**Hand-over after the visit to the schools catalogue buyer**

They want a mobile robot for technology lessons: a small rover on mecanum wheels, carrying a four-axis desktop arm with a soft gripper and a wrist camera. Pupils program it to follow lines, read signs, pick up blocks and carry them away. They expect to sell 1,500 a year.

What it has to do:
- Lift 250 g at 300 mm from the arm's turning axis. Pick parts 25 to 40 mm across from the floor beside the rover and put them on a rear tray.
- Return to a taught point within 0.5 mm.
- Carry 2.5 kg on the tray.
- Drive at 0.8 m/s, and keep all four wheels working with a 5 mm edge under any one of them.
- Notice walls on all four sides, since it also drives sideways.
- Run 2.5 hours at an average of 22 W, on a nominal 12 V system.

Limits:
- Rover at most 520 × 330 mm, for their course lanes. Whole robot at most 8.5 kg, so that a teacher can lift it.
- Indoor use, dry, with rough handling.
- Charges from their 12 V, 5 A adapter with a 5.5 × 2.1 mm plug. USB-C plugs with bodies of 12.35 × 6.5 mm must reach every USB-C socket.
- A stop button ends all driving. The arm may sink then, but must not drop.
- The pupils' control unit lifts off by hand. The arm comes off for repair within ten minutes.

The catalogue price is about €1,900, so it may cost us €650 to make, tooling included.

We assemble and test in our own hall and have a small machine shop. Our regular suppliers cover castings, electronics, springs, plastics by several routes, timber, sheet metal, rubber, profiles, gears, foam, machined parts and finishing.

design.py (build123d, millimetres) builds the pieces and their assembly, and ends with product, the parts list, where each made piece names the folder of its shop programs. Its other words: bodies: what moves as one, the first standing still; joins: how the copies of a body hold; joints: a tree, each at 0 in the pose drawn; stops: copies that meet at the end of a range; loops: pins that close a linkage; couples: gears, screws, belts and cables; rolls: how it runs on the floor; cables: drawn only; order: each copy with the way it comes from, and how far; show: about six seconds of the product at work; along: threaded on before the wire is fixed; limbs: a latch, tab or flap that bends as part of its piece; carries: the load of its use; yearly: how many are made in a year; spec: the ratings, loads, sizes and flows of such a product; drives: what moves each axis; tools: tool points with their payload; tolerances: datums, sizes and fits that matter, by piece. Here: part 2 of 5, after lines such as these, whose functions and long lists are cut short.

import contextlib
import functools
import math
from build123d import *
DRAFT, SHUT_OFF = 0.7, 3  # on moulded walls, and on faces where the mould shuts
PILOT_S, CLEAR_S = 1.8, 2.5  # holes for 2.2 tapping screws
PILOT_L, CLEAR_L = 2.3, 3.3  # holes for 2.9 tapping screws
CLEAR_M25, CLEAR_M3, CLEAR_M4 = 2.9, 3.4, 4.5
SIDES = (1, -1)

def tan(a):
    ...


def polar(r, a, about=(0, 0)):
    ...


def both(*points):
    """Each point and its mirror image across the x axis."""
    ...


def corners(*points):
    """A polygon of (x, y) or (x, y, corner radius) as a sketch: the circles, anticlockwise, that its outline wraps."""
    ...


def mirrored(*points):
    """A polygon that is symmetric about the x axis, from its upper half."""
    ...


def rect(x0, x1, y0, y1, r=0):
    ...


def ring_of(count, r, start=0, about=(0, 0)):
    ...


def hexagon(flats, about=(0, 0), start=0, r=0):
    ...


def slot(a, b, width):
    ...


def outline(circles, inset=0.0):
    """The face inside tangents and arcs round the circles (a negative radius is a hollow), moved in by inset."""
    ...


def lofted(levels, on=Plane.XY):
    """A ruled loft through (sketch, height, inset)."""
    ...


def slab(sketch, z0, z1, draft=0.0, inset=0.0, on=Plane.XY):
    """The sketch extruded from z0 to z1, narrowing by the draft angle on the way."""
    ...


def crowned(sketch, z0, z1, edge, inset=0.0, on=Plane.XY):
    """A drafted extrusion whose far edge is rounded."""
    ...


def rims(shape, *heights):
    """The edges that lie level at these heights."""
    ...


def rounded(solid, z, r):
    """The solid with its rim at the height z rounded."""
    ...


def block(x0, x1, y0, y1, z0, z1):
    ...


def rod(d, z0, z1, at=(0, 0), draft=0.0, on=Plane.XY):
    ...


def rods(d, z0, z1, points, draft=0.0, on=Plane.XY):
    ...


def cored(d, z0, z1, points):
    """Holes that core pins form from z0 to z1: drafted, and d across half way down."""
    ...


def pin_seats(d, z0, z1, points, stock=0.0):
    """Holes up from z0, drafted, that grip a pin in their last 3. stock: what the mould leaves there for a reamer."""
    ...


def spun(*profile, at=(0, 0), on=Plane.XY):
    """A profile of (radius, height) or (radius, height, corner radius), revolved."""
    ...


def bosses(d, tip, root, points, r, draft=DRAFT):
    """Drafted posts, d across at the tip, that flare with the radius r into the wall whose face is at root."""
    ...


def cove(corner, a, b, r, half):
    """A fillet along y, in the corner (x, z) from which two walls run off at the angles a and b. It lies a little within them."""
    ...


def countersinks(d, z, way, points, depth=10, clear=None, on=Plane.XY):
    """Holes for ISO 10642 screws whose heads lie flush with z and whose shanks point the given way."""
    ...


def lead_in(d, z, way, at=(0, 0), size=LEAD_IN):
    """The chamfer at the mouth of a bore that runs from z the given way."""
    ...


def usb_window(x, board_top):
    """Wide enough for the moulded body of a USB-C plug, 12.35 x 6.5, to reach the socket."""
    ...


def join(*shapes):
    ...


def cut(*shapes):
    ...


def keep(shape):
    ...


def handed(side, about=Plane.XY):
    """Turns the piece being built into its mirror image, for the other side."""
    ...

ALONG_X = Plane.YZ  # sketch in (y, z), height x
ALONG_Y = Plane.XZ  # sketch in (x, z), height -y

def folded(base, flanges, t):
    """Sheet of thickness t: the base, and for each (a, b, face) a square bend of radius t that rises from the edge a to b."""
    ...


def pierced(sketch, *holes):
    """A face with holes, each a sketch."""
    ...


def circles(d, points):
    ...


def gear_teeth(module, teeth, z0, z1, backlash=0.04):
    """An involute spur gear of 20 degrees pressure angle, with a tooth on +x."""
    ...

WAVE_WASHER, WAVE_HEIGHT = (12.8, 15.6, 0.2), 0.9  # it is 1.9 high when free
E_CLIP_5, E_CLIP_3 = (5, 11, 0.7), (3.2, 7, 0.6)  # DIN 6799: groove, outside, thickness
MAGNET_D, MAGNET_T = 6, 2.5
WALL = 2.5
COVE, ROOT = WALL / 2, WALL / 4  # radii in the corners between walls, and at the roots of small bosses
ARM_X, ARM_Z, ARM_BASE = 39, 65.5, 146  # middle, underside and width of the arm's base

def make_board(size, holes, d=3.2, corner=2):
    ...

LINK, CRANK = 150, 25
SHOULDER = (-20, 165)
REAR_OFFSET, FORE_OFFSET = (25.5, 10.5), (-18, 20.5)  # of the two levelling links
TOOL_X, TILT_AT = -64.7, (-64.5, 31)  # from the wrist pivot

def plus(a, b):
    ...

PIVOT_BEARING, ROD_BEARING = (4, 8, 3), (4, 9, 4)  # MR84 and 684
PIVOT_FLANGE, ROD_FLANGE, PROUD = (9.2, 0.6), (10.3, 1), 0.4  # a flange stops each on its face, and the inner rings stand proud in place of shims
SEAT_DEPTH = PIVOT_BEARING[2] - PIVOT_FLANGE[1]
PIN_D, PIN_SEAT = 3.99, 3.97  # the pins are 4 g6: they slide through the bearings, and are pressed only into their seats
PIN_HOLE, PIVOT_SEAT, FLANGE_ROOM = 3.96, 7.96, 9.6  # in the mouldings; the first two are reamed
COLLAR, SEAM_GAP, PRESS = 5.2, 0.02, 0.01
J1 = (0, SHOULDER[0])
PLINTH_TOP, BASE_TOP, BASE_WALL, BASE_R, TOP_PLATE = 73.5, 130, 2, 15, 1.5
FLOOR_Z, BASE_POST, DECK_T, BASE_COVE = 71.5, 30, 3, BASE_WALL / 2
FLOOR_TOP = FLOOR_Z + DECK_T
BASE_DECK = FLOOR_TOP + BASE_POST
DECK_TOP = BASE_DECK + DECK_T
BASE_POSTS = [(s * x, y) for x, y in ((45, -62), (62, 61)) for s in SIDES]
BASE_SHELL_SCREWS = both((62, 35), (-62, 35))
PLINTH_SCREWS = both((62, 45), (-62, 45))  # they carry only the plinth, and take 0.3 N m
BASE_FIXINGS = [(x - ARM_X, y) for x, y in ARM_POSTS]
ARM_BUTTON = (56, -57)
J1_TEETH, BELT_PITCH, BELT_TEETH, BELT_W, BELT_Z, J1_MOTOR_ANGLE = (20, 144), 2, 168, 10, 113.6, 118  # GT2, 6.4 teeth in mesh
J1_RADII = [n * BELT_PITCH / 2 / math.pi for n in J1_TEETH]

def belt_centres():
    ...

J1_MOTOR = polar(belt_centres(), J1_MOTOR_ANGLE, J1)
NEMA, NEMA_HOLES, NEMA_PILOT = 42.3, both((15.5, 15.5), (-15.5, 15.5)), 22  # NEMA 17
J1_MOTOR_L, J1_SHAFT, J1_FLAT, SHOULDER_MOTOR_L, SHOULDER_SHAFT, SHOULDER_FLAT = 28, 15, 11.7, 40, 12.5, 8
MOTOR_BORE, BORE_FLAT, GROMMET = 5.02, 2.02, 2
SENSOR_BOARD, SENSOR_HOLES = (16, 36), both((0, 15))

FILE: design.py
J1_SENSOR_BOARD, J1_SENSOR_HOLES, J1_POST = (16, 52), both((0, math.hypot(*NEMA_HOLES[0]))), 17  # it stands on two of the motor's own holes, and moves with it
J1_SENSOR_POSTS, J1_MOTOR_SCREWS = [[plus(J1_MOTOR, p) for p in NEMA_HOLES if p[0] * p[1] * s > 0] for s in SIDES]
J1_BEARING, J1_BEARING_Z, HOUSING_SCREWS = (25, 37, 7), (86, 104.5), ring_of(4, 25.5, 45)  # 6805
SEAT_R = J1_BEARING[1] / 2 - 0.01
HOUSING_PROFILE = [(SEAT_R, 86.4), (18.9, 86), (21.6, 86), (22, 86.4), (22, 100.5), (28.6, 100.5), (29, 100.9), (29, BASE_DECK), (21, BASE_DECK), (21, 111), (20.5, 111.5),
                   (18.9, 111.5), (SEAT_R, 111.1), (SEAT_R, 104.5), (17, 104.5), (17, 93), (SEAT_R, 93)]
YOKE_Z, YOKE_T, CHEEK_T, CHEEK_TOP, SLOT_HALF, FLANGE_Z = 133, 4, 3, 196.3, 24.5, 124.5
SPINDLE_PROFILE = [(9.1, 79), (11.9, 79), (12.5, 79.6), (12.5, 111.5), (14.25, 111.5), (14.25, FLANGE_Z), (21.6, FLANGE_Z), (22, FLANGE_Z + 0.4), (22, YOKE_Z), (10.5, YOKE_Z),
                   (10.5, YOKE_Z + 2), (10, YOKE_Z + 2.5), (9.1, YOKE_Z + 2.5), (8.5, YOKE_Z + 1.9), (8.5, 79.6)]
J1_SPACER = (25.2, 28.5, J1_BEARING_Z[1] - J1_BEARING_Z[0] - J1_BEARING[2])
LUG_R, LUG_D = 36, 8.6
PULLEY_HUB = 24.7  # radius; inside it the screws' heads clear the cove
PULLEY_LUG = [(0, -LUG_R, LUG_D / 2), (-3.3, -LUG_R - 4.6, -1.2), (-3, -44, 0), (3, -44, 0), (3.3, -LUG_R - 4.6, -1.2)]  # the stop lug, with its neck to the rim
J1_STOPS = [polar(LUG_R, 90 + s * 30.8, J1) for s in SIDES]  # the pulley's lug meets these screws' heads at 138 degrees either way
INDEX_AT, INDEX_HOLES = (0, J1[1] - LUG_R), [(s * 8.5, 0) for s in SIDES]  # the lug's magnet passes this switch at 0
PULLEY_SPAN = (BELT_Z - BELT_W / 2 - 0.5, BELT_Z + BELT_W / 2 + 0.5)
YOKE_SCREWS, PULLEY_SCREWS = ring_of(4, 18, 45), ring_of(4, 18)
PUMP_AT, PUMP_Z, VALVE_AT = (-52, -12), 90, [(38, -21), (58, -21)]
ARM_BOARD, ARM_BOARD_AT, ARM_BOARD_Z = (68, 66), (22, 36.5), FLOOR_TOP + 10
ARM_BOARD_HOLES = [(-30, -29), (30, -29), (-30, 6), (30, 6)]
ARM_PORTS, ARM_USB = [(6, 18, 8), (26, 14, 8)], 43  # x, width, height: data, 12 V
ARM_PLUGS = {"J2": (-20.3, -29), "J3": (-0.3, -29), "wrist": (15, -2.2), "J1": (-30, -17), "J1 sensor": (-30, -4), "J1 index": (-23.5, -2.5), "pump": (30, 15), "valve 1": (30, -20),
             "valve 2": (30, -11), "button": (-30, 15), "J2 sensor": (30, -2), "J3 sensor": (-30, 25)}
SENSOR_PLUG, J1_SENSOR_PLUG = (3.6, 8), (3.6, 13)
PUMP_SCREW, VALVE_SCREWS = (PUMP_AT[0] + 18, PUMP_AT[1] + 14), [(x, y + 19) for x, y in VALVE_AT]
VALVE_PORT, VALVE_PITCH = (-12, 18), VALVE_AT[1][0] - VALVE_AT[0][0]  # y and tip of the upright nipple
TIE_HALF, FLOOR_TIE, YOKE_TIE = 6.8, J1[1] - 26, 25  # the ties that grip the cables below and above the spindle
FLOOR_TAPS = [PUMP_SCREW, *VALVE_SCREWS, *PLINTH_SCREWS, *[plus(ARM_BOARD_AT, p) for p in ARM_BOARD_HOLES]]


def base_plan():
    return rect(-ARM_BASE / 2, ARM_BASE / 2, -ARM_BASE / 2, ARM_BASE / 2, BASE_R)


def plinth_skin(t):
    return rounded(slab(base_plan(), PLINTH_TOP + t, ARM_Z + t, 1, 0.8 + t), ARM_Z + t, BASE_COVE + BASE_WALL - t)


def make_plinth():
    with BuildPart() as plinth:
        join(plinth_skin(0))
        cut(plinth_skin(BASE_WALL))
        join(bosses(7.5, FLOOR_Z, ARM_Z + BASE_WALL, PLINTH_SCREWS, BASE_COVE, 3))
        cut(countersinks(3, ARM_Z, 1, PLINTH_SCREWS), rods(9, ARM_Z, FLOOR_Z, BASE_FIXINGS))
    return plinth.part


def tie_holes(y):
    return circles(3.2, [(s * TIE_HALF, y) for s in SIDES])


def make_cable_tie():
    """Closed round the cables and through a plate whose top is z = 0."""
    loop = corners((-TIE_HALF, -YOKE_T - 0.5, 1), (TIE_HALF, -YOKE_T - 0.5, 1), (TIE_HALF, 5, 4), (-TIE_HALF, 5, 4))
    with BuildPart() as tie:
        join(slab(loop, -1.2, 1.2, inset=-0.5, on=ALONG_Y), block(TIE_HALF - 0.5, TIE_HALF + 3.5, -2.2, 2.2, 0, 3.2))
        cut(slab(loop, -3, 3, inset=0.5, on=ALONG_Y))
    return tie.part


def floor_plate_face():
    return pierced(rect(-68.5, 68.5, -68.5, 68.5, 11), [(*J1, 21)], *circles(CLEAR_M4, BASE_POSTS), *tie_holes(FLOOR_TIE))


def make_floor_plate():
    with BuildPart() as plate:
        extrude(floor_plate_face(), DECK_T, dir=(0, 0, 1))
        cut(rods(3, 0, DECK_T, FLOOR_TAPS), countersinks(4, DECK_T, -1, BASE_FIXINGS, clear=CLEAR_M4))
    return plate.part


def deck_plate_face():
    tension = lambda at, d: slot(polar(-1, J1_MOTOR_ANGLE, at), polar(1, J1_MOTOR_ANGLE, at), d)
    plan = corners((-50, -68, 4), (44, -68, 2), (50, -66, 2), (50, -46, 3), (68, -42, 3), (68, 68, 11), (-68, 68, 11), (-68, -42, 3), (-50, -46, 3))
    return pierced(plan, [(*J1, 21.1)], rect(8, 52, 20, 56, 6), tension(J1_MOTOR, NEMA_PILOT + 0.3), *[tension(plus(J1_MOTOR, p), CLEAR_M3) for p in NEMA_HOLES],
                   *circles(CLEAR_M4, BASE_POSTS), *circles(CLEAR_M3, [plus(J1, p) for p in HOUSING_SCREWS] + BASE_SHELL_SCREWS))


def make_deck_plate():
    with BuildPart() as plate:
        extrude(deck_plate_face(), DECK_T, dir=(0, 0, 1))
        cut(rods(3, 0, DECK_T, J1_STOPS + [plus(INDEX_AT, p) for p in INDEX_HOLES]))
    return plate.part


def base_skin(t):
    top = BASE_TOP - (t + TOP_PLATE) * bool(t)
    solid = slab(base_plan(), PLINTH_TOP - t, top, 0.55, t)
    return rounded(solid, top, BASE_COVE) if t else solid


def arm_ports():
    floor = ARM_BOARD_Z + 1.4
    windows = [rect(x - w / 2, x + w / 2, floor, floor + h, 0.5) for x, w, h in ARM_PORTS] + [usb_window(ARM_USB, ARM_BOARD_Z + 1.6)]
    return [slab(window, -70, -100, on=ALONG_Y) for window in windows]


def make_base_shell():
    roof = BASE_TOP - TOP_PLATE
    with BuildPart() as shell:
        join(base_skin(0))
        cut(base_skin(BASE_WALL), slab(base_plan(), roof, BASE_TOP, inset=2))
        join(bosses(6, DECK_TOP, roof - BASE_WALL, BASE_SHELL_SCREWS, BASE_COVE, 0.55))
        cut(cored(PILOT_L, DECK_TOP, DECK_TOP + 9, BASE_SHELL_SCREWS), rods(3.2, DECK_TOP + 9, BASE_TOP, BASE_SHELL_SCREWS, -0.55))
        cut(rod(46, 120, BASE_TOP, J1), rod(9.94, 120, BASE_TOP, ARM_BUTTON), arm_ports())
        cut(rods(9.5, 120, BASE_TOP, J1_SENSOR_POSTS))  # room for the heads on the sensor board
    return shell.part


def top_plate_face():
    return Face(outline(base_plan(), 2.2).outer_wire(), [outline(h).outer_wire() for h in ([(*J1, 23)], [(*ARM_BUTTON, 6.1)])])


def make_top_plate():
    with BuildPart() as plate:
        extrude(top_plate_face(), TOP_PLATE, dir=(0, 0, 1))
    return plate.part


def make_arm_button():
    """Flush 10 mm button with a lit ring; the panel's face is z = 0."""
    with BuildPart() as button:
        join(spun((0, -14), (5, -14), (5, 0), (6, 0), (6, 1.7), (4.6, 1.7), (4.6, 0.5), (0, 0.5)))
    return button.part


def make_arm_button_cap():
    with BuildPart() as cap:
        join(rod(9, 0.5, 1.7))
    return cap.part


def make_bearing_housing():
    with BuildPart() as housing:
        join(spun(*HOUSING_PROFILE))
        cut(rods(3, 100, BASE_DECK, HOUSING_SCREWS))
    return housing.part


def make_spindle():
    with BuildPart() as spindle:
        join(spun(*SPINDLE_PROFILE))
        cut(rods(3, FLANGE_Z, YOKE_Z, YOKE_SCREWS + PULLEY_SCREWS))
    return spindle.part


def make_bearing_spacer():
    bore, outside, length = J1_SPACER
    with BuildPart() as spacer:
        join(spun((bore / 2, 0), (outside / 2, 0), (outside / 2, length), (bore / 2, length)))
    return spacer.part


def make_locknut():  # M25 x 1
    with BuildPart() as nut:
        join(spun((12.5, 0), (17, 0), (17, 4.5), (14.3, 4.5), (14.3, 5.5), (12.5, 5.5)))
        cut([block(15, 18, -2, 2, 0, 5).rotate(Axis.Z, a) for a in range(0, 360, 90)])
    return nut.part


def pulley_teeth(teeth, z0, z1):
    """GT2 grooves, 0.78 deep and 0.02 clear of the belt's teeth, with rounded tips."""
    r = teeth * BELT_PITCH / 2 / math.pi - 0.254
    mouth = math.degrees(0.76 / (r - 0.15))
    groove = [(r - 0.15, -mouth, 0.15), (r - 0.2, 0, -0.58), (r - 0.15, mouth, 0.15)]
    return slab([(*polar(at, 360 * k / teeth + a), radius) for k in range(teeth) for at, a, radius in groove], z0, z1)


def make_j1_pulley():
    (low, top), lug, inside = PULLEY_SPAN, (0, -LUG_R), PULLEY_HUB - WALL
    room = spun((0, low), (42.6, low), (42.4, top - WALL), (inside + 0.3, top - WALL), (inside, FLANGE_Z - WALL), (0, FLANGE_Z - WALL))
    room = room.cut(slab(PULLEY_LUG, low, top - 2, -DRAFT)).solid()
    with BuildPart() as pulley:
        join(pulley_teeth(J1_TEETH[1], low, top), bosses(2 * PULLEY_HUB, FLANGE_Z, top, [(0, 0)], COVE, 2))
        cut(room.fillet(COVE, rims(room, top - WALL, FLANGE_Z - WALL)))
        cut(rod(MAGNET_D + 0.06, low, low + MAGNET_T, lug), rod(4.6, low, top - 2.5, lug, 1))
        cut(rod(28.6, top, FLANGE_Z), rods(CLEAR_M3, top, FLANGE_Z, PULLEY_SCREWS))
    return pulley.part


def d_bore(z0, z1):
    return rod(MOTOR_BORE, z0, z1) - block(BORE_FLAT, 3, -3, 3, z0, z1)


def make_motor_pulley():
    half = BELT_W / 2 + 0.2
    with BuildPart() as pulley:
        join(pulley_teeth(J1_TEETH[0], -half, half), [rod(16, s * half, s * (half + 0.6)) for s in SIDES])
        cut(d_bore(-7, 7))
    return pulley.part


def make_belt():
    loop = [(0, 0, J1_RADII[1]), (belt_centres(), 0, J1_RADII[0])]
    with BuildPart() as belt:
        join(slab(loop, -BELT_W / 2, BELT_W / 2, inset=-0.4))
        cut(slab(loop, -BELT_W / 2, BELT_W / 2, inset=0.25))
    return belt.part


def make_index_switch():
    with BuildPart() as switch:
        join(slab(rect(-12.75, 12.75, -5.5, 5.5, 1.5), 0, 3))
        cut(rods(3.2, 0, 3, INDEX_HOLES))
    return switch.part


def nema_plan(grow=0.0):
    half = NEMA / 2 + grow
    return mirrored((half, half - 4.5), (half - 4.5, half), (4.5 - half, half), (-half, half - 4.5))


def make_stepper(length, lead_z):
    """Its leads leave toward -x."""
    with BuildPart() as motor:
        join(slab(nema_plan(), -8, 0), slab(nema_plan(-0.3), 9 - length, -8), slab(nema_plan(), -length, 9 - length), rod(NEMA_PILOT, 0, 2))
        join(slab(rect(-4, 4, lead_z - 2.5, lead_z + 2.5, 1), 1 - NEMA / 2, -NEMA / 2 - GROMMET, on=ALONG_X))
        cut(rods(3, -4.5, 0, NEMA_HOLES), rod(5.1, -7, 2))
    return motor.part


def make_stepper_shaft(length, flat):
    with BuildPart() as shaft:
        join(spun((0, -6.9), (2.5, -6.9), (2.5, length - 0.3), (2.2, length), (0, length)))
        cut(block(2, 3, -3, 3, length - flat, length))
    return shaft.part


def make_sensor_board():
    return make_board(SENSOR_BOARD, SENSOR_HOLES, 2.7)


def make_j1_sensor_board():
    return make_board(J1_SENSOR_BOARD, J1_SENSOR_HOLES, corner=6)


def make_arm_board():
    return make_board(ARM_BOARD, ARM_BOARD_HOLES)


def make_pump():
    """Diaphragm pump on a 370 motor, along z."""
    with BuildPart() as pump:
        join(spun((0, -30), (12.2, -30, 1.5), (12.2, 2), (13.5, 2), (13.5, 26, 1), (0, 26)), rods(4, 26, 33, both((0, 6))))
        cut(rods(2, 27, 33, both((0, 6))))
    return pump.part


def make_pump_clip():
    """Rubber-lined clip round the pump's motor, with a foot."""
    drop = PUMP_Z - FLOOR_TOP
    with BuildPart() as clip:
        join(rod(27.6, -6, 6), block(11.8, 13.7, -drop, -1, -6, 6), block(11.8, 23, -drop, 2 - drop, -6, 6))
        cut(rod(24.4, -6, 6), rod(CLEAR_M3, drop - 3, drop + 1, (18, 0), on=ALONG_Y))
    return clip.part


def make_valve():
    """The level nipple goes to the pump; the valve joins it to the upright one, or to the open air."""
    y, tip = VALVE_PORT
    with BuildPart() as valve:
        join(block(-6.5, 6.5, -8, 14, 0, 15), block(-5, 5, 14, 23, 0, 2), rod(11, 8, 16, (0, 7.5), on=ALONG_Y), rod(3, 16, 21, (0, 7.5), on=ALONG_Y), rod(3, 7.5, tip, (0, y)))
        cut(rod(CLEAR_M3, 0, 2, (0, 19)), rod(1.6, 16, 21, (0, 7.5), on=ALONG_Y), rod(1.6, 13, tip, (0, y)))
    return valve.part


BRANCH_END, BRANCH_Z = -6, 3.5


def make_air_branch():
    """Rubber F-piece: two sockets go over the valves' nipples, whose tips are z = 0, and the third takes the tube's connector."""
    legs = [(0, 0), (VALVE_PITCH, 0)]
    with BuildPart() as branch:
        join(rods(5.6, -4.8, BRANCH_Z, legs), rod(6, BRANCH_END, VALVE_PITCH + 3.5, (0, BRANCH_Z), on=ALONG_X))
        cut(rods(2.6, -4.8, BRANCH_Z, legs), rod(2, BRANCH_END, VALVE_PITCH + 1.5, (0, BRANCH_Z), on=ALONG_X))
    return branch.part


# ---------------------------------------------------------------- turntable, about the J1 axis
TURRET_Z, TURRET_TOP, TURRET_HALF, TURRET_FRONT, TURRET_BACK, TURRET_ARC, TURRET_WALL = 131, 199, 46, -43.3, 84.3, 100, 2
SLOT_Z, SLOT_BACK, YOKE_SPAN = 147, 70, (-36.5, 55)
CHEEK_ROOM, CHEEK_LEAN = (21.8, 35, -38.2, 59.2), 1.5  # inside, outside, front, back; how far a cheek's front edge leans back
WINDOW = (-23, 67.3, 26.6)  # front, back, half height
TURRET_SCREWS = [(15.5, -26), (14, 46), (-14, 46)]
DRIVE_X = SLOT_HALF + CHEEK_T
GEARS = dict(pinion=(0.5, 19), wheel=(0.5, 57), layshaft=(0.6, 18), output=(0.6, 62))  # module, teeth
LAY_X = GEARS["output"][0] * (GEARS["output"][1] + GEARS["layshaft"][1]) / 2
MOTOR_X = LAY_X + GEARS["wheel"][0] * (GEARS["wheel"][1] + GEARS["pinion"][1]) / 2
OUTPUT_BEARING, LAY_BEARING, ARM_BEARING, ARM_FLANGE = (8, 16, 5), (4, 9, 4), (8, 12, 3.5), (13.6, 0.8)  # 688, 684, MF128
PLATE_T, CASE_LOW, CASE_TOP, SHAFT_END, MAGNET_Z, SENSOR_Z = 5, 16.5, 23.5, 24.3, 27, 32.5
PLATE_BOLTS, PLATE_SCREWS, PLATE_DOWELS = [(-29, 20), (-31, -14)], [(49, 0)], [(6, -18), (49, 17)]  # the bolts' heads show in the slot
CASE_SCREWS, CASE_PEGS = both((-16, 19.6), (16.5, 20)), [(-8.5, 21.3), (61, 0)]
SQUARE, SQUARE_L, SQUARE_PLAY, OUTPUT_ENDS = 6, 7, 0.05, {"J2": 11.5 - DRIVE_X, "J3": 2.5 - DRIVE_X}  # each shaft drives its hub by a square
OUTPUT_PROFILE = [(4, 5), (5.25, 5), (5.25, 6), (4.515, 6), (4.515, 18.6), (4.4, 19), (4, 19), (4, SHAFT_END - 0.3), (3.7, SHAFT_END), (2.025, SHAFT_END), (2.025, 21), (0, 21)]
HOLDER_PROFILE = [(0, 21.3), (1.7, 21.3), (2, 21.6), (2, SHAFT_END), (3.9, SHAFT_END), (3.9, MAGNET_Z + 1.5), (3.025, MAGNET_Z + 1.5), (3.025, MAGNET_Z), (0, MAGNET_Z)]
LAY_PROFILE = [(0, 0.2), (1.7, 0.2), (2, 0.5), (2, 4), (2.7, 4), (2.7, 5.5), (6, 5.5), (6, 13.5), (2.765, 13.5), (2.765, 17.7), (2.6, 18.1), (2, 18.1), (2, 22.2), (1.7, 22.5), (0, 22.5)]  # it floats 0.4
GEAR_SPAN = dict(pinion=(12.5, 19, MOTOR_BORE), wheel=(13.5, 17.5, 5.5), output=(6, 13, 9))  # from, to, bore


@functools.cache
def turret_skin(t):
    lean = (TURRET_TOP - TURRET_Z) * tan(DRAFT)
    top, low = TURRET_TOP - max(t, 0), TURRET_Z - max(t, 0)
    end = lambda y, edge: spun((0, low), (TURRET_ARC - t, low), (TURRET_ARC - lean - t, top, edge - t), (0, top), at=(0, y))
    sides = slab(mirrored((low - 5, TURRET_HALF - t + 5 * tan(DRAFT)), (top + 5, TURRET_HALF - lean - t - 5 * tan(DRAFT))), -100, 100, on=Plane(origin=(0, 0, 0), x_dir=(0, 0, 1), z_dir=(0, 1, 0)))
    solid = (end(TURRET_FRONT + TURRET_ARC, 18) & sides & end(TURRET_BACK - TURRET_ARC, 7)).solid()
    flanks = solid.faces().sort_by(Axis.X)
    return solid.fillet(4.5 - t, [e for f in (flanks[0], flanks[-1]) for e in f.edges() if e.center().Z > low + 1])


def arm_slot(t):
    solid = slab(corners((-24.3, -60), (24.3, -60), (24.3, SLOT_BACK, 14), (-24.3, SLOT_BACK, 14)), SLOT_Z - t, 205, -DRAFT, -t)
    return solid.fillet(TURRET_WALL / 2 + t, [e for e in rims(solid, SLOT_Z - t) if e.center().Y > -59])


def cheek_rooms():
    """Where the yoke's cheeks stand in for the slot's side walls. The core shuts on the cavity there, so every edge of these windows leans."""
    return [slab(rect(*sorted((s * CHEEK_ROOM[0], s * CHEEK_ROOM[1])), *CHEEK_ROOM[2:]), SLOT_Z - 5, TURRET_TOP - TURRET_WALL, SHUT_OFF) for s in SIDES]


def drive_window(side):
    return slab(rect(WINDOW[0], WINDOW[1] + 0.3, SHOULDER[1] - WINDOW[2], SHOULDER[1] + WINDOW[2], 6), side * 42, side * 70, on=ALONG_X)


def turret_vents():
    return [slab(rect(*sorted((s * 27, s * 39)), z - 1, z + 1, 0.8), -71, -110, on=ALONG_Y) for s in SIDES for z in range(147, 188, 6)]


def make_turntable_housing():
    seat = YOKE_Z + YOKE_T
    room = turret_skin(TURRET_WALL).cut(arm_slot(TURRET_WALL).cut(*cheek_rooms())).solid()
    creases = [e for e in rims(room, TURRET_TOP - TURRET_WALL) if abs(e.center().X) < 28 and YOKE_SPAN[1] + 2 < e.center().Y < SLOT_BACK + 4]
    with BuildPart() as housing:
        join(turret_skin(0), turret_skin(-1.5) & block(-60, 60, -60, 100, TURRET_Z, TURRET_Z + 2.8))
        cut(room.fillet(TURRET_WALL / 2, creases))
        cut(arm_slot(0))
        join(bosses(9.6, seat, SLOT_Z - TURRET_WALL, TURRET_SCREWS, TURRET_WALL / 2))
        cut(rods(6.4, seat + 2, SLOT_Z + 1, TURRET_SCREWS, -DRAFT), rods(CLEAR_M3, seat, seat + 2, TURRET_SCREWS), slab(rect(-18, 18, 8, 41, 5), 140, 150))
        cut(rods(6.5, 140, 150, YOKE_SCREWS[2:]))  # a key reaches the yoke's front screws here
        cut([drive_window(s) for s in SIDES], turret_vents())
    return housing.part


def yoke_sheet():
    (front, back), edge, axis = YOKE_SPAN, SLOT_HALF - YOKE_T, SHOULDER[1] - YOKE_Z - 2 * YOKE_T
    base = pierced(rect(-edge, edge, front, back), [(0, 0, 10.6)], *tie_holes(YOKE_TIE))
    at, high = lambda y, s: y - front if s > 0 else back - y, CHEEK_TOP - YOKE_Z - 2 * YOKE_T
    wall = lambda s: pierced(corners((at(front, s), 0), (at(back, s), 0), (at(back, s), high, 3), (at(front + CHEEK_LEAN, s), high, 17)), [(at(0, s), axis, 6.5)], [(at(LAY_X, s), axis, 3.4)])
    return base, [((edge, front), (edge, back), wall(1)), ((-edge, back), (-edge, front), wall(-1))], YOKE_T


def make_yoke():
    """After bending, both cheeks are milled outside in one set-up: the gearboxes stand on parallel faces, whatever the bends' angles."""
    up = lambda p: (p[0], p[1] + SHOULDER[1] - YOKE_Z)
    with BuildPart() as yoke:
        join(folded(*yoke_sheet()))
        keep(block(-DRIVE_X, DRIVE_X, *YOKE_SPAN, 0, CHEEK_TOP - YOKE_Z))
        cut(rods(CLEAR_M3, 0, YOKE_T, YOKE_SCREWS), rods(3, 0, YOKE_T, TURRET_SCREWS), rods(3, -30, 30, [up(p) for p in PLATE_SCREWS + PLATE_DOWELS], on=ALONG_X), rod(PIN_SEAT, -30, 30, up(REAR_OFFSET), on=ALONG_X))
        cut(*[countersinks(3, s * SLOT_HALF, s, [up(p) for p in PLATE_BOLTS], on=ALONG_X) for s in SIDES])
    return yoke.part


def bearing_plate_face():
    return pierced(corners((-35, -24.5, 3), (65, -24.5, 10), (65, 24.5, 10), (-35, 24.5, 8)), [(0, 0, 7.7)], [(LAY_X, 0, 4.25)])


def make_bearing_plate():
    with BuildPart() as plate:
        extrude(bearing_plate_face(), PLATE_T, dir=(0, 0, 1))
        cut(rod(OUTPUT_BEARING[1] - PRESS, 0, PLATE_T), rod(LAY_BEARING[1] - PRESS, 0, PLATE_T, (LAY_X, 0)), rod(PIN_SEAT, 0, PLATE_T, REAR_OFFSET))
        cut(rods(CLEAR_M3, 0, PLATE_T, PLATE_BOLTS + PLATE_SCREWS), rods(3, 0, PLATE_T, CASE_SCREWS + PLATE_DOWELS), rods(2.6, 0, PLATE_T, both(CASE_PEGS[0]) + CASE_PEGS[1:]))
    return plate.part


CASE_WALL, CASE_DRAFT, CORE_DRAFT, MOTOR_SCREW_Z = 1.6, 1.2, 2.2, 19.4
CASE_WAIST = 17.9  # round the layshaft: the cast wall stays 1 clear of the wheel's teeth
CASE_BORES = [(0, OUTPUT_BEARING[1] + 0.01, 24 + WAVE_HEIGHT), (LAY_X, LAY_BEARING[1] - PRESS, 22.5), (MOTOR_X, NEMA_PILOT + 0.05, 24)]  # x, diameter, floor
MOTOR_SCREWS = [plus((MOTOR_X, 0), p) for p in NEMA_HOLES]


def case_skin(t):
    edge, draft = NEMA / 2 + 0.3, CORE_DRAFT if t else CASE_DRAFT
    flank = [(LAY_X, 0, CASE_WAIST), (21.4, -19.8, -2), (26.5, 3 - edge, 3), (MOTOR_X + edge - 5, 2.2 - edge, 2.2), (MOTOR_X + edge - 2.2, 5 - edge, 2.2)]
    plan = [(0, 0, 10.8), *flank, *[(x, -y, r) for x, y, r in reversed(flank)]]
    return rod(44 - 2 * t, PLATE_T - t, CASE_LOW - 1.5 * t, draft=draft) + slab(plan, PLATE_T - t, CASE_TOP - 2.2 * t, draft, t)


def make_gearbox_case(stock=0.0):
    """Die-cast, so that the motor's heat reaches plate and yoke. stock: what the casting leaves in the bores, on the diameter."""
    with BuildPart() as case:
        join(case_skin(0), rods(7.4, PLATE_T, CASE_LOW, CASE_SCREWS, CASE_DRAFT), rods(5, PLATE_T, CASE_LOW, both((-14.2, 17.4)), CASE_DRAFT), rod(5, PLATE_T, 9, CASE_PEGS[0], 3))
        join([slab(slot((13.6, s * 17.4), (21.6, s * 18.4), 5), PLATE_T, CASE_LOW, CASE_DRAFT) for s in SIDES])
        join(rod(20.8, 20, 26.4, draft=2), rods(5, SENSOR_Z, 15, SENSOR_HOLES, -CASE_DRAFT), rods(3.4, CASE_TOP, 15, both((0, 11.6)), -CASE_DRAFT))
        cut(case_skin(CASE_WALL))
        join(rod(18.6, 19, 21), rod(12.5, 18.5, 21, (LAY_X, 0)), rod(4, PLATE_T, 21, CASE_PEGS[1], -CORE_DRAFT), rods(2.55, PLATE_T + 1, 2.5, CASE_PEGS, 1))
        cut([rod(d - stock, floor, 18, (x, 0), -CORE_DRAFT * bool(stock)) for x, d, floor in CASE_BORES], rod(12.6, 23, 27), rod(6.8, 22, 24, (LAY_X, 0)))
        cut(rods(7, MOTOR_SCREW_Z, PLATE_T, MOTOR_SCREWS, -1.5), countersinks(3, MOTOR_SCREW_Z, 1, MOTOR_SCREWS, 5), rods(6.2, CASE_LOW, 25, CASE_SCREWS, -CASE_DRAFT))
        if stock:
            cut(rods(CLEAR_M3 - 0.1, CASE_LOW, PLATE_T, CASE_SCREWS, 1.7))
        else:
            cut(rods(CLEAR_M3, PLATE_T, CASE_LOW, CASE_SCREWS), rods(2.5, SENSOR_Z - 5.5, SENSOR_Z, SENSOR_HOLES), rods(2.05, SENSOR_Z - 7, SENSOR_Z, SENSOR_HOLES))
    return case.part


def make_gear(name):
    low, high, bore = GEAR_SPAN[name]
    with BuildPart() as gear:
        join(gear_teeth(*GEARS[name], low, high))
        cut(d_bore(low, high) if name == "pinion" else rod(bore, low, high))
    return gear.part


def make_layshaft():
    with BuildPart() as shaft:
        join(spun(*LAY_PROFILE))
        cut(rod(13, 5.5, 13.5) - gear_teeth(*GEARS["layshaft"], 5.5, 13.5))
    return shaft.part


def output_profile(axis):
    end = OUTPUT_ENDS[axis]
    return [(0, end), (2.5, end), (4, end + 1.5), *OUTPUT_PROFILE]


def make_output_shaft(axis):
    end, half = OUTPUT_ENDS[axis], (SQUARE - SQUARE_PLAY) / 2
    with BuildPart() as shaft:
        join(spun(*output_profile(axis)))
        cut([block(half, 5, -5, 5, end, end + SQUARE_L).rotate(Axis.Z, a) for a in range(0, 360, 90)])
    return shaft.part


def make_magnet_holder():
    """It keeps the sensor's magnet clear of the shaft's steel, which would shunt it; the outer bearing passes over it."""
    with BuildPart() as holder:
        join(spun(*HOLDER_PROFILE))
    return holder.part


COVER_Z, COVER_STEP, COVER_TOP, COVER_HALF, COVER_HOOKS = 16.9, 40.5, 66.5, 24.6, [(22, 32), (46, 56)]

def cover_skin(t):
    rim, step = rect(WINDOW[0] + 0.2, WINDOW[1] - 0.2, 0.2 - WINDOW[2], WINDOW[2] - 0.2, 6), rect(-16.5, WINDOW[1] - 0.4, -COVER_HALF, COVER_HALF, 5.5)
    with BuildPart() as skin:
        join(lofted([(rim, COVER_Z - t, t), (rim, 20.5 - 0.7 * t, t + 0.07), (step, 23.5 - 0.7 * t, t)]))
        join(crowned(rect(-16.5, 40, -COVER_HALF, COVER_HALF, 5.5), 23.5 - 0.7 * t, COVER_STEP - t, 2.5 - t, t))
        join(crowned(rect(17, WINDOW[1] - 0.4, -COVER_HALF, COVER_HALF, 5.5), 23.5 - 0.7 * t, COVER_TOP - t, 2.5 - t, t))
    return skin.part


def make_motor_cover():
    inside, rim = WINDOW[2] - 1.7, WINDOW[2] - 0.25
    hook = corners((inside, 13.5), (rim - 0.3, 13.5), (rim + 0.75, 15.2), (rim + 0.75, 15.65), (rim, 15.65), (rim, 17.5), (inside, 17.5))
    with BuildPart() as cover:
        join(cover_skin(0))
        cut(cover_skin(1.8))
        join(cove((WINDOW[0] + 2.07, 19.24), -90, 26, 1.2, 22), cove((17.2, COVER_STEP), 90, 180, 0.9, COVER_HALF - 5.5))
        hooks = [slab(hook, *span, on=ALONG_X) for span in COVER_HOOKS]
        join(hooks, [h.mirror(Plane.XZ) for h in hooks])
        join([block(x - 0.6, x + 0.6, -14, 14, CASE_TOP + SHOULDER_MOTOR_L, COVER_TOP - 1) for x in (MOTOR_X - 12, MOTOR_X + 12)])  # ribs that seat on the motor
    return cover.part


# ---------------------------------------------------------------- links: x runs along each, y to its front or top, z across the arm
HUB_D, HUB_T, HUB_SCREWS, HUB_PILOT = 22, 5, ring_of(3, 7.3, 60), 6.2
HUB_SINK, HUB_DOWELS, CRANK_T, LEVER_Z, ROD_T = 2, both(polar(7.3, 120)), 3, -4, 3
ROD_Z, LINK_EYES = LEVER_Z + CRANK_T + PROUD, [(0, 0), (LINK, 0)]
REAR_ARM = [(0, 0, 11), (24, -15.5, 5), (48, -15.5, 5), (LINK, 0, 7), (120, 7.5, 3.5)]
REAR_HALF, REAR_IN, REAR_WEB, REAR_BACK_FROM, FORK_R = 13, 10.5, (10.5, 117), 20, 4
REAR_SECTION = [(-2, REAR_IN, 0.5), (-21, REAR_IN), (-21, REAR_HALF), (9, REAR_HALF), (11, 11), (11, 4), (9.6, 2.6)]
REAR_CHAMBER = [(-0.4, REAR_IN, 0.5), (8, REAR_IN, 0.5)]  # closed behind the front, against twist
FACET, FACET_W, FACET_DEPTH = [(14, 15.5), (114, 11.5), (127, 2.5)], 12, 0.3
ALONG_LINK = Plane(origin=(0, 0, 0), x_dir=(0, 1, 0), z_dir=(1, 0, 0))  # sketch in (y, z), height x
ALONG_UP = Plane(origin=(0, 0, 0), x_dir=(1, 0, 0), z_dir=(0, 1, 0))  # height y


def make_rear_arm():
    fork = lambda x0, x1, front: slab(rect(x0, x1, -REAR_IN, REAR_IN, FORK_R), -25, front, on=ALONG_UP)
    with BuildPart() as arm:
        join(slab(mirrored(*REAR_SECTION), -20, 170, on=ALONG_LINK))
        cut(slab(mirrored(*REAR_CHAMBER), -20, 170, on=ALONG_LINK))
        cut(fork(-30, REAR_WEB[0], 15), fork(-30, REAR_BACK_FROM, 1), fork(REAR_WEB[1], 180, 15))
        keep(slab(REAR_ARM, -15, 15, inset=-0.002))
        cut([slab(slot(a, b, FACET_W), s * (REAR_HALF - FACET_DEPTH), s * 15) for a, b in zip(FACET, FACET[1:]) for s in SIDES])
        cut(rod(8.4, 9, 15), rods(CLEAR_M25, 9, 15, HUB_SCREWS), rods(2.5, 9, 15, HUB_DOWELS), rod(ARM_BEARING[1] - PRESS, -9, -15), lead_in(ARM_BEARING[1], -REAR_HALF, 1))
        cut(rod(PIVOT_BEARING[1] - PRESS, -15, 15, (LINK, 0)), [lead_in(PIVOT_BEARING[1], s * REAR_HALF, -s, (LINK, 0)) for s in SIDES])
    return arm.part


def make_drive_hub():
    """The square carries the torque; the set screw only takes up its play."""
    with BuildPart() as hub:
        join(spun((HUB_PILOT / 2, 0.5), (HUB_PILOT / 2 + 0.5, 0), (HUB_D / 2, 0), (HUB_D / 2, HUB_T), (HUB_PILOT / 2 + 0.5, HUB_T), (HUB_PILOT / 2, HUB_T - 0.5)))
        cut(block(-SQUARE / 2, SQUARE / 2, -SQUARE / 2, SQUARE / 2, 0, HUB_T))
        cut(rods(2.7, 0, HUB_T, HUB_SCREWS), rods(5, HUB_T - HUB_SINK, HUB_T, HUB_SCREWS), rods(2.5, 0, HUB_T, HUB_DOWELS), rod(3, 0, HUB_D / 2, (0, HUB_T / 2), on=ALONG_X))
    return hub.part


def crank_face():
    return pierced([(0, 0, HUB_D / 2), (CRANK, 0, 5)], [(0, 0, 4.2)])


def make_crank():
    with BuildPart() as crank:
        extrude(crank_face(), CRANK_T, dir=(0, 0, 1))
        cut(rods(2.5, 0, CRANK_T, HUB_SCREWS + HUB_DOWELS), rod(3, 0, CRANK_T, (CRANK, 0)))
    return crank.part


SHOULDER_L = 5


def make_shoulder_screw():
    with BuildPart() as screw:
        join(spun((0, -SHOULDER_L - 3), (1.2, -SHOULDER_L - 3), (1.5, -SHOULDER_L - 2.7), (1.5, -SHOULDER_L), (2, -SHOULDER_L), (2, 0), (3.25, 0), (3.25, 2.5), (0, 2.5)))
        cut(slab(hexagon(2), 1, 2.5))
    return screw.part


def push_rod_face():
    bow, half, eye = 7, 3.5, 6.5
    sides = [(0, 0, eye), (35, bow - half - 20, -20), (LINK - 35, bow - half - 20, -20), (LINK, 0, eye), (LINK - 33, bow + half - 25, 25), (33, bow + half - 25, 25)]
    return pierced(sides, *circles(ROD_BEARING[1] - 0.4, LINK_EYES))


def make_push_rod():
    with BuildPart() as link:
        extrude(push_rod_face(), ROD_T, dir=(0, 0, 1))
        cut(rods(ROD_BEARING[1] - PRESS, 0, ROD_T, LINK_EYES), [lead_in(ROD_BEARING[1], ROD_T, -1, at) for at in LINK_EYES])
    return link.part


FORE_HALF, FORE_R, FORE_SIDE, FORE_WEB, FORE_WEB_SPAN = 9.1, 6.5, 3, 2, (8, 138)
FORE_SECTION = [(-FORE_R, FORE_HALF), (FORE_R, FORE_HALF), (FORE_R, FORE_HALF - FORE_SIDE), (FORE_WEB - FORE_R, FORE_HALF - FORE_SIDE)]
RING_OUT = PIVOT_FLANGE[1] + PROUD  # from a link's face to the end of its bearing's inner ring
TAIL_SPACERS = (5, 2)  # they keep the push rod's bearing in its place between the cheeks
ELBOW_SPACER = (4.1, 5.6, 2 * (FORE_HALF - SEAT_DEPTH - PROUD) - 0.05)  # bore, outside, length


def make_elbow_spacer():
    """Between the forearm's inner rings: when the elbow plates are pressed on, it takes their thrust off the balls."""
    bore, outside, length = ELBOW_SPACER
    with BuildPart() as spacer:
        join(spun((bore / 2, 0), (outside / 2, 0), (outside / 2, length), (bore / 2, length)))
    return spacer.part


def make_forearm():
    with BuildPart() as arm:
        join(slab(mirrored(*FORE_SECTION), -FORE_R, LINK + CRANK + FORE_R, on=ALONG_LINK))
        keep(slab(slot((0, 0), (LINK + CRANK, 0), 2 * FORE_R + 0.002), -10, 10))
        cut([block(*span, -10, 0, FORE_SIDE - FORE_HALF, FORE_HALF - FORE_SIDE) for span in ((-10, FORE_WEB_SPAN[0]), (FORE_WEB_SPAN[1], 190))])
        cut(rods(PIVOT_BEARING[1] - PRESS, -10, 10, LINK_EYES), rod(PIN_SEAT, -10, 10, (LINK + CRANK, 0)))
        cut([lead_in(PIVOT_BEARING[1], s * FORE_HALF, -s, at) for at in LINK_EYES for s in SIDES], lead_in(PIN_SEAT, FORE_HALF, -1, (LINK + CRANK, 0)))
    return arm.part


def clamp_screw_holes(points, side):
    """Two halves screwed together: the head sinks into one, the thread bites in the other."""
    return cored(CLEAR_S, 3, 0, points) + rods(4.5, 3, 26, points, -0.55) if side > 0 else cored(PILOT_S, 0, 7.5, points)


LINK_OUT, LINK_IN, LINK_WEB, LINK_SCREWS = 24, 20.3, (71, 112), [(78, -11), (105, -11)]
CLIP_SPAN, CLIP_FACE, CLIP_T, CLIP_Z = (102, 110), -4.8, 1.2, (5, 16.5)  # a lip on the sloping wall that grips the wrist lead or the air tube against the web
CLIP_LANE = 7.5  # from the link's middle to where the lead lies in it, beside the push rod's sweep
REAR_LINK = [(0, 0, 9.5), (52, -5.5, 4), (70, -7, -8), (115, -7.5, -8), (132, -10, 4), (LINK, 0, 15), (147, 18.5, 7), (51, 21.5, 4), (31, 14.5, -5)]


def rear_link_back(t):
    return slab(corners((-9.7 + t, -1), (-9.5 + t, 13.5 - 0.46 * t), (2 + 0.46 * t, 23.3 - t), (8, 23.3 - t), (8, -1)), *LINK_WEB, on=ALONG_LINK)


def make_rear_link(side, stock=0.0):
    with BuildPart() as link:
        join(crowned(REAR_LINK, LINK_IN, LINK_OUT, 1.5), spun((0, 23), (13.6, 23), (13.6, LINK_OUT), (12, 26, 1.5), (0, 26), at=(LINK, 0)))
        cut(slab(REAR_LINK, 19, LINK_OUT - 2, inset=2))
        join((rear_link_back(0) - rear_link_back(2)) & slab(rect(*LINK_WEB, -15, 2.9), SEAM_GAP, 23.5, SHUT_OFF))
        join(slab(rect(*CLIP_SPAN, CLIP_FACE, CLIP_FACE + CLIP_T), *CLIP_Z, -DRAFT))
        join(rods(12, LINK_IN, 23, [(0, 0), (LINK, 0)]), rods(6.8, SEAM_GAP, 9, LINK_SCREWS, DRAFT))
        cut(rods(PIVOT_SEAT - stock, 21, 27, [(0, 0), (LINK, 0)]), rods(6.8, 22, 19, [(0, 0), (LINK, 0)], 1))
        cut(rod(8.5, LINK_OUT, 27, (LINK, 0), -5), rod(20, LINK_OUT + 0.3, 27, (LINK, 0)), clamp_screw_holes(LINK_SCREWS, side))
        handed(side)
    return link.part


FOOT_PIN_L, FOOT_GRIP = 15, 13.3  # from under its head to the clip, whose washer leaves the link's foot 0.3 of play


def make_foot_pin():
    r, groove, far = PIN_D / 2, E_CLIP_3[0] / 2, -FOOT_GRIP - E_CLIP_3[2]
    near = far + E_CLIP_3[2] + 0.05
    with BuildPart() as pin:
        join(spun((0, -FOOT_PIN_L), (r - 0.3, -FOOT_PIN_L), (r, 0.3 - FOOT_PIN_L), (r, far), (groove, far), (groove, near), (r, near), (r, 0), (3.5, 0), (3.5, 1.5), (0, 1.5)))
    return pin.part


CAP_GATE = 0.65  # from the wall of a joint cap's recess to the flat that takes its gate


def make_joint_cap(d):
    with BuildPart() as cap:
        join(spun((0, 0), (d / 2 - 0.1, 0), (d / 2 - 0.1, 0.9), (d / 2 - 0.7, 0.9), (d / 2 - 0.7, 2, 0.6), (0, 2)))
        cut(block(d / 2 - CAP_GATE, d, -d, d, 0, 2))
    return cap.part


DISC_AT, DISC_R, DISC_IN, DISC_OUT, DISH_R, DISH_Z, CAP_FLAT, ELBOW_PIN = (-0.5, 9.5), 30, 16.3, 19.7, 27, 17.9, 25.2, 35
ELBOW_SCREW, ELBOW_PINS = polar(23.5, 105, DISC_AT), [(0, 0), FORE_OFFSET, REAR_OFFSET]
SHELL_SEATS = (16.4, 11)  # where the flanges of the fore link's bearings stop, at wrist and elbow


def make_elbow_plate(side, stock=0.0):
    sector = corners(DISC_AT, polar(50, 50, DISC_AT), polar(50, 85, DISC_AT), polar(50, 119, DISC_AT))
    with BuildPart() as plate:
        join(spun((0, DISC_IN), (DISC_R, DISC_IN), (DISC_R - 0.05, DISC_OUT, 1.2), (0, DISC_OUT), at=DISC_AT))
        cut(rod(2 * DISH_R, DISH_Z, 21, DISC_AT))
        join(spun((26.2, SEAM_GAP), (27.9, SEAM_GAP), (28.1, 17), (26, 17), at=DISC_AT) & slab(sector, 17, SEAM_GAP, DRAFT), rod(6.6, SEAM_GAP, 17, ELBOW_SCREW, -0.55))
        join(rod(10, DISC_IN, 13.6, REAR_OFFSET), rod(11, DISC_IN, DISC_OUT, REAR_OFFSET, 1), rod(COLLAR + 1, 19, 21, REAR_OFFSET))
        for at, ring in (((0, 0), REAR_HALF + RING_OUT), (FORE_OFFSET, SHELL_SEATS[1] + RING_OUT)):  # a boss for each long pin, and a collar for the inner ring
            join(rod(7.8, ring + 0.4, 17, at, -DRAFT), rod(COLLAR, ring + 0.05, 17, at))
        cut(*[rods(PIN_HOLE - stock, DISC_IN, z, ELBOW_PINS, -0.55 * bool(stock)) for z in (10, 22)], clamp_screw_holes([ELBOW_SCREW], side), rod(3.8, 9.5, 21, ELBOW_SCREW, -0.55))
        handed(side)
    return plate.part


def make_elbow_cap():
    with BuildPart() as cap:
        join(spun((0, 0), (DISH_R - 0.25, 0), (DISH_R - 0.25, DISC_OUT - DISH_Z), (22, 1), (0, 1)))
        cut(rod(11.4, 0, 3, (math.dist(DISC_AT, REAR_OFFSET), 0)), block(CAP_FLAT, 30, -12, 12, 0, 3))  # the rear link hides the notch and the gate's flat
    return cap.part


def make_elbow_barrel():
    hub = SHELL_SEATS[1] - SEAT_DEPTH - PROUD - 0.05
    half = [(2.16, hub), (COLLAR / 2, hub), (COLLAR / 2, hub - 0.6), (3.4, hub - 0.6), (3.6, 1, 0.8), (7.7, 1, 0.8), (7.9, 12.4), (9.3, 12.4)]
    with BuildPart() as barrel:
        join(spun((2.03, 0), *half, (9.5, 0), *[(r, -z, *cove) for r, z, *cove in reversed(half)]))
    return barrel.part


SHELL_OUT, SHELL_WALL, STRIP_HALF, SHELL_DOWELS = 16, 2, 8, [(28, -1.4), (66, -1.4), (100, -1.4)]
SHELL_TOP = corners((-30, 4), (106, 4, 9), (116, 11.5, 5.5), (180, 11.5), (180, -40), (-30, -40))
FORE_SHELL = [(0, 0, 14), (11, -17, 3), (119, -17, 3), (130.5, -20.7, -5.5), (LINK, 0, 11.4), (140, 10, 3), (20, 10, 3)]
STRIP_SPAN, STRIP_EYE, RIM_SPAN, RIM_HALF = (14, 123), 1.5, (121, 140), 10.7


@functools.cache
def fore_shell_skin(t):
    solid = slab(SHELL_TOP, STRIP_HALF - t, SHELL_OUT - t, DRAFT, t - 0.05)
    return solid.fillet(4.5 - t, [e for e in solid.edges() if e.center().Z > SHELL_OUT - t - 0.01 and e.center().Y > -5])


def fore_shell_notches():
    return [slab(rect(-40, STRIP_SPAN[0] + 0.7, -50, 50), 0, SHELL_OUT - SHELL_WALL, 3.5), slab(rect(142.5, 190, -50, 50), 0, SHELL_OUT - SHELL_WALL, 3.5), slab(rect(RIM_SPAN[0] - 0.8, 150, 5, 50), 0, RIM_HALF + 0.2, 3.5)]


def make_fore_shell(side, stock=0.0):
    with BuildPart() as shell:
        join(fore_shell_skin(0) - fore_shell_skin(SHELL_WALL))
        keep(slab(FORE_SHELL, 5, 20))
        cut(fore_shell_notches())
        join(spun((0, 14), (14.05, 14), (14, SHELL_OUT), (12.2, 18.6, 2), (0, 18.6)), rod(12.6, SHELL_SEATS[1] - SEAT_DEPTH, 15, (LINK, 0), -DRAFT), rods(6.4, STRIP_EYE, 14.5, SHELL_DOWELS, -0.55))
        join([slab(slot(at, plus(at, (0, 1.6)), 6.7), STRIP_HALF, 14.5, -0.55) & fore_shell_skin(1) for at in SHELL_DOWELS])
        for at, seat in zip(LINK_EYES, SHELL_SEATS):
            cut(rod(PIVOT_SEAT - stock, 8, 20, at), rod(FLANGE_ROOM, seat, 20, at, -DRAFT), lead_in(PIVOT_SEAT, seat, -1, at))
        cut(rod(18, 17.6, 20), [] if stock else rods(2.97, 0, 11, SHELL_DOWELS), cored(2.5, STRIP_EYE, 14, SHELL_DOWELS))
        handed(side)
    return shell.part


def sleeve_opening():
    return slab(rect(RIM_SPAN[0] + 3.5, RIM_SPAN[1] + 8, 3 - RIM_HALF, RIM_HALF - 3, 3.5), 8.5, 30, on=ALONG_UP)


def make_cable_cover():
    edge = STRIP_HALF - 0.1
    with BuildPart() as cover:
        join((slab(SHELL_TOP, 0, edge, 0.55) & slab(rect(*STRIP_SPAN, -5, 20), 0, edge, 0.55)) - slab(SHELL_TOP, 0, edge, -0.55, SHELL_WALL))
        join(slab(rect(*RIM_SPAN, 9.5, 11.6), 0, RIM_HALF, 0.55))  # the rim round the sleeve
        join([slab(slot(at, plus(at, (0, 1.4)), 6.4), 0, STRIP_EYE) for at in SHELL_DOWELS])
        cut(rods(3.1, 0, STRIP_EYE, SHELL_DOWELS), sleeve_opening())
        mirror(about=Plane.XY)
    return cover.part


# ---------------------------------------------------------------- wrist: x back, y up, z across, from the wrist pivot
WRIST_HALF, WRIST_ROOM, WRIST_FRONT, WRIST_LOW, WRIST_TOP, WRIST_SCREW, LOCK_X = 13.5, 11.4, -42, -9, 27.5, (-19, 11), -30
WRIST_PLAN = [(0, 0, -WRIST_LOW), (*FORE_OFFSET, 8), (WRIST_FRONT + 1, WRIST_TOP - 1, 1), (WRIST_FRONT + 1, WRIST_LOW + 1, 1)]
WRIST_PIN = 23.8
# The hand's board meets six spring contacts and an air seal as it slides home
MATE_X, AIR_Y, CONTACT_Y, CONTACT_PITCH, SEAL_WALL, SEAL_SQUEEZE, EAR = -25.4, 4.5, -2.6, 2, (-23, -21.6), 0.8, (-22.7, -21.3)
# A barbed connector joins the seal to the PU tube, 3 x 2. One rib traps its flange and clamps the tube behind the barb; a second grips tube and lead
SEAL_END, CLAMP_RIB, GRIP_RIB, LEAD_Y, RIB_NOTCH = -18.6, (-17.5, -16.3), (-12.6, -11), -0.5, 2.8
CONTACTS = [CONTACT_PITCH * (k - 2.5) for k in range(6)]
KEY_X, KEY_NECK = -12.5, 3.4  # the unlock button


def wrist_notches():
    """For the forearm, the T-slot that takes the hand, the thumb screw and the unlock button."""
    key = KEY_NECK / 2 + 0.1
    return [slab(corners((-9, -15), (20, -15), (20, 40), (-15, 40), (-15, 5), (-9, 0)), -1, WRIST_ROOM, SHUT_OFF, -0.5), slab(rect(-50, WRIST_FRONT + 3, WRIST_LOW + 2, 40), -1, 6, SHUT_OFF, -0.35),
            slab(rect(WRIST_FRONT + 2, -24, 20, 40), -1, WRIST_ROOM, SHUT_OFF, -0.6), rod(CLEAR_M3, -12, -6, (LOCK_X, 0), on=ALONG_UP), block(KEY_X - key, KEY_X + key, -12, -6, -1, key)]


def make_wrist_bracket(side, stock=0.0):
    with BuildPart() as bracket:
        join(crowned(WRIST_PLAN, SEAM_GAP, WRIST_HALF, 0.6))
        cut(slab(WRIST_PLAN, -1, WRIST_ROOM, DRAFT, 2))
        cut(wrist_notches())
        join(rod(13, FORE_HALF + RING_OUT + 0.4, 12), rod(COLLAR, FORE_HALF + RING_OUT + 0.1, 11), rod(8, SEAM_GAP, 12, FORE_OFFSET, -DRAFT), rod(6.6, SEAM_GAP, 12, WRIST_SCREW, -DRAFT))
        join(slab(rect(*SEAL_WALL, 0.2, WRIST_SCREW[1]), SEAM_GAP, 12, -0.55), [slab(rect(x, x + 1.2, -8, 0.1), 7.2, 12, -0.55) for x in (EAR[0] - 1.3, EAR[1] + 0.1)])
        join(slab(rect(*CLAMP_RIB, AIR_Y - 3, WRIST_SCREW[1] - 1), SEAM_GAP, 12, -0.55), slab(rect(*GRIP_RIB, LEAD_Y - 2.6, AIR_Y + 2.8), SEAM_GAP, 12, -0.55))
        cut(rod(RIB_NOTCH, CLAMP_RIB[0] - 1, GRIP_RIB[1] + 1, (AIR_Y, 0), on=ALONG_X), rod(RIB_NOTCH, GRIP_RIB[0] - 1, GRIP_RIB[1] + 1, (LEAD_Y, 0), on=ALONG_X))
        cut(rod(10.5, 12, 15), rod(4.04, 9, 13), pin_seats(PIN_HOLE, 0, 14, [FORE_OFFSET], stock), clamp_screw_holes([WRIST_SCREW], side), rod(4, -24, -21, (AIR_Y, 0), on=ALONG_X))
        handed(side)
    return bracket.part


def make_wrist_contacts():
    """Its plungers are drawn pushed in by their working stroke."""
    with BuildPart() as contacts:
        join(block(-24, -20, -6.8, 0, -7, 7), block(*EAR, -6.8, 0, -11.3, 11.3))
        join([spun((0, MATE_X), (0.2, MATE_X), (0.5, MATE_X + 0.4), (0.5, -24), (0, -24), at=(CONTACT_Y, z), on=ALONG_X) for z in CONTACTS])
    return contacts.part


def make_air_seal():
    """A grommet along z; its nose is drawn free, and the hand's board presses it back by a quarter, or a seventh with the T-slot's play. Its other end is stretched over the connector's barb."""
    nose, (near, far) = MATE_X - SEAL_SQUEEZE, SEAL_WALL
    with BuildPart() as seal:
        join(spun((1.1, nose), (1.9, nose), (2.6, nose + 1), (2.6, near), (2.05, near), (2.05, far), (2.8, far), (2.6, SEAL_END), (1, SEAL_END)))
    return seal.part


def make_unlock_button():
    """Its square neck lies in the seam; the panel's face is z = 0."""
    with BuildPart() as button:
        join(block(-3, 3, -3, 3, -5.6, -2.1), block(-KEY_NECK / 2, KEY_NECK / 2, -KEY_NECK / 2, KEY_NECK / 2, -2.1, 0), spun((0, 0), (2.5, 0), (2.5, 1.8), (0, 1.8)))
    return button.part


def make_unlock_button_cap():
    with BuildPart() as cap:
        join(spun((0, 1.8), (2.2, 1.8), (1.8, 3.5, 0.5), (0, 3.5)))
    return cap.part


def make_wrist_pin():
    with BuildPart() as pin:
        join(spun((0, 0), (1.7, 0), (2, 0.3), (2, WRIST_PIN - 0.3), (1.7, WRIST_PIN), (0, WRIST_PIN)))
        cut(rod(2.5, 0, 5), rod(2.05, 5, 7), rod(2.5, WRIST_PIN - 5, WRIST_PIN), rod(2.05, WRIST_PIN - 7, WRIST_PIN - 5))
    return pin.part


J4_PLAN, J4_HALF, J4_WALL, J4_SCREWS = rect(-78, WRIST_FRONT - 0.2, WRIST_LOW, WRIST_TOP, 1.2), 13, 1.8, [(WRIST_FRONT - 3.9, y) for y in (23.5, -5)]
TONGUE_Y = WRIST_LOW + 2.02  # it lies on the bracket's floor
TONGUE = rect(WRIST_FRONT + 2.3, MATE_X + 1, TONGUE_Y, WRIST_TOP, 0.5)
TONGUE_ROOM = rect(WRIST_FRONT + 2.3 + J4_WALL, MATE_X + 0.18, TONGUE_Y + J4_WALL, WRIST_TOP - J4_WALL)
HAND_BOARD, HAND_BOARD_Y, AIR_STUB = (18, 30.4), (TONGUE_Y + WRIST_TOP) / 2, (1.6, 2.4, 7)
HAND_AIR, HAND_PLUGS = (0, AIR_Y - HAND_BOARD_Y), {"servo": (0, 0.4), "camera": (0, 7.4)}
TILT_BODY, TILT_HEAD = 3, 3.6  # over the knurls of the camera's torque hinges
TILT_STOP = 4.5  # reach of the faces that end its tilt
SERVO, SERVO_SHAFT = (22, 24, 22), 12  # long, high, across
SERVO_Y = WRIST_LOW + J4_WALL + 0.2
SERVO_HOLES, SERVO_TAP = [(-8, 2.5), (8, 21)], 4  # M2 in each flank, from its axis and its underside
SERVO_PADS = [plus((TOOL_X, SERVO_Y), at) for at in SERVO_HOLES]
SERVO_SCREWS = {1: SERVO_PADS[:1], -1: SERVO_PADS}  # the far half's two
NUT_FLATS, NUT_SPAN = 5.6, (TONGUE_Y + J4_WALL, -2.6)  # the trap for the thumb screw's M3 nut: each half holds half its hexagon


def j4_notches():
    """For the gripper's stem, the servo's shaft, the thumb screw, the leads and the camera's ribbon; and the groove, with its ramp, in which contacts and seal slide."""
    groove = corners((MATE_X - 1.3, TONGUE_Y - 0.2), (MATE_X - 0.1, TONGUE_Y + 1.4), (MATE_X - 0.1, WRIST_TOP - J4_WALL), (-23, WRIST_TOP - J4_WALL), (-23, TONGUE_Y - 0.2))
    stem = rod(12.2, WRIST_LOW - 4, WRIST_LOW, (TOOL_X, 0), on=ALONG_UP) & slab(rect(-90, 0, WRIST_LOW - 3.9, 0), -1, 7, SHUT_OFF)
    return [stem, rod(7, WRIST_LOW, -5, (TOOL_X, 0), on=ALONG_UP), rod(CLEAR_M3, -8, 0, (LOCK_X, 0), on=ALONG_UP),
            slab(rect(-47, -36, 1, 19.5), -1, 3.8, 1), slab(rect(-71.5, -70, 24, 29), -1, 4.5, SHUT_OFF, -0.2), slab(groove, -1, 7.6, SHUT_OFF, -0.25)]


def nut_trap():
    """The nut's seat, open toward the board, and a slot that cores out the block behind it."""
    seat = slab(hexagon(NUT_FLATS, (LOCK_X, 0), 30), *NUT_SPAN, on=ALONG_UP)
    return [seat, block(LOCK_X, MATE_X, *NUT_SPAN, -1, NUT_FLATS / 2 * tan(30)), slab(rect(LOCK_X - 1.2, LOCK_X + 1.2, *NUT_SPAN), 0, 9.2, 0.55)]
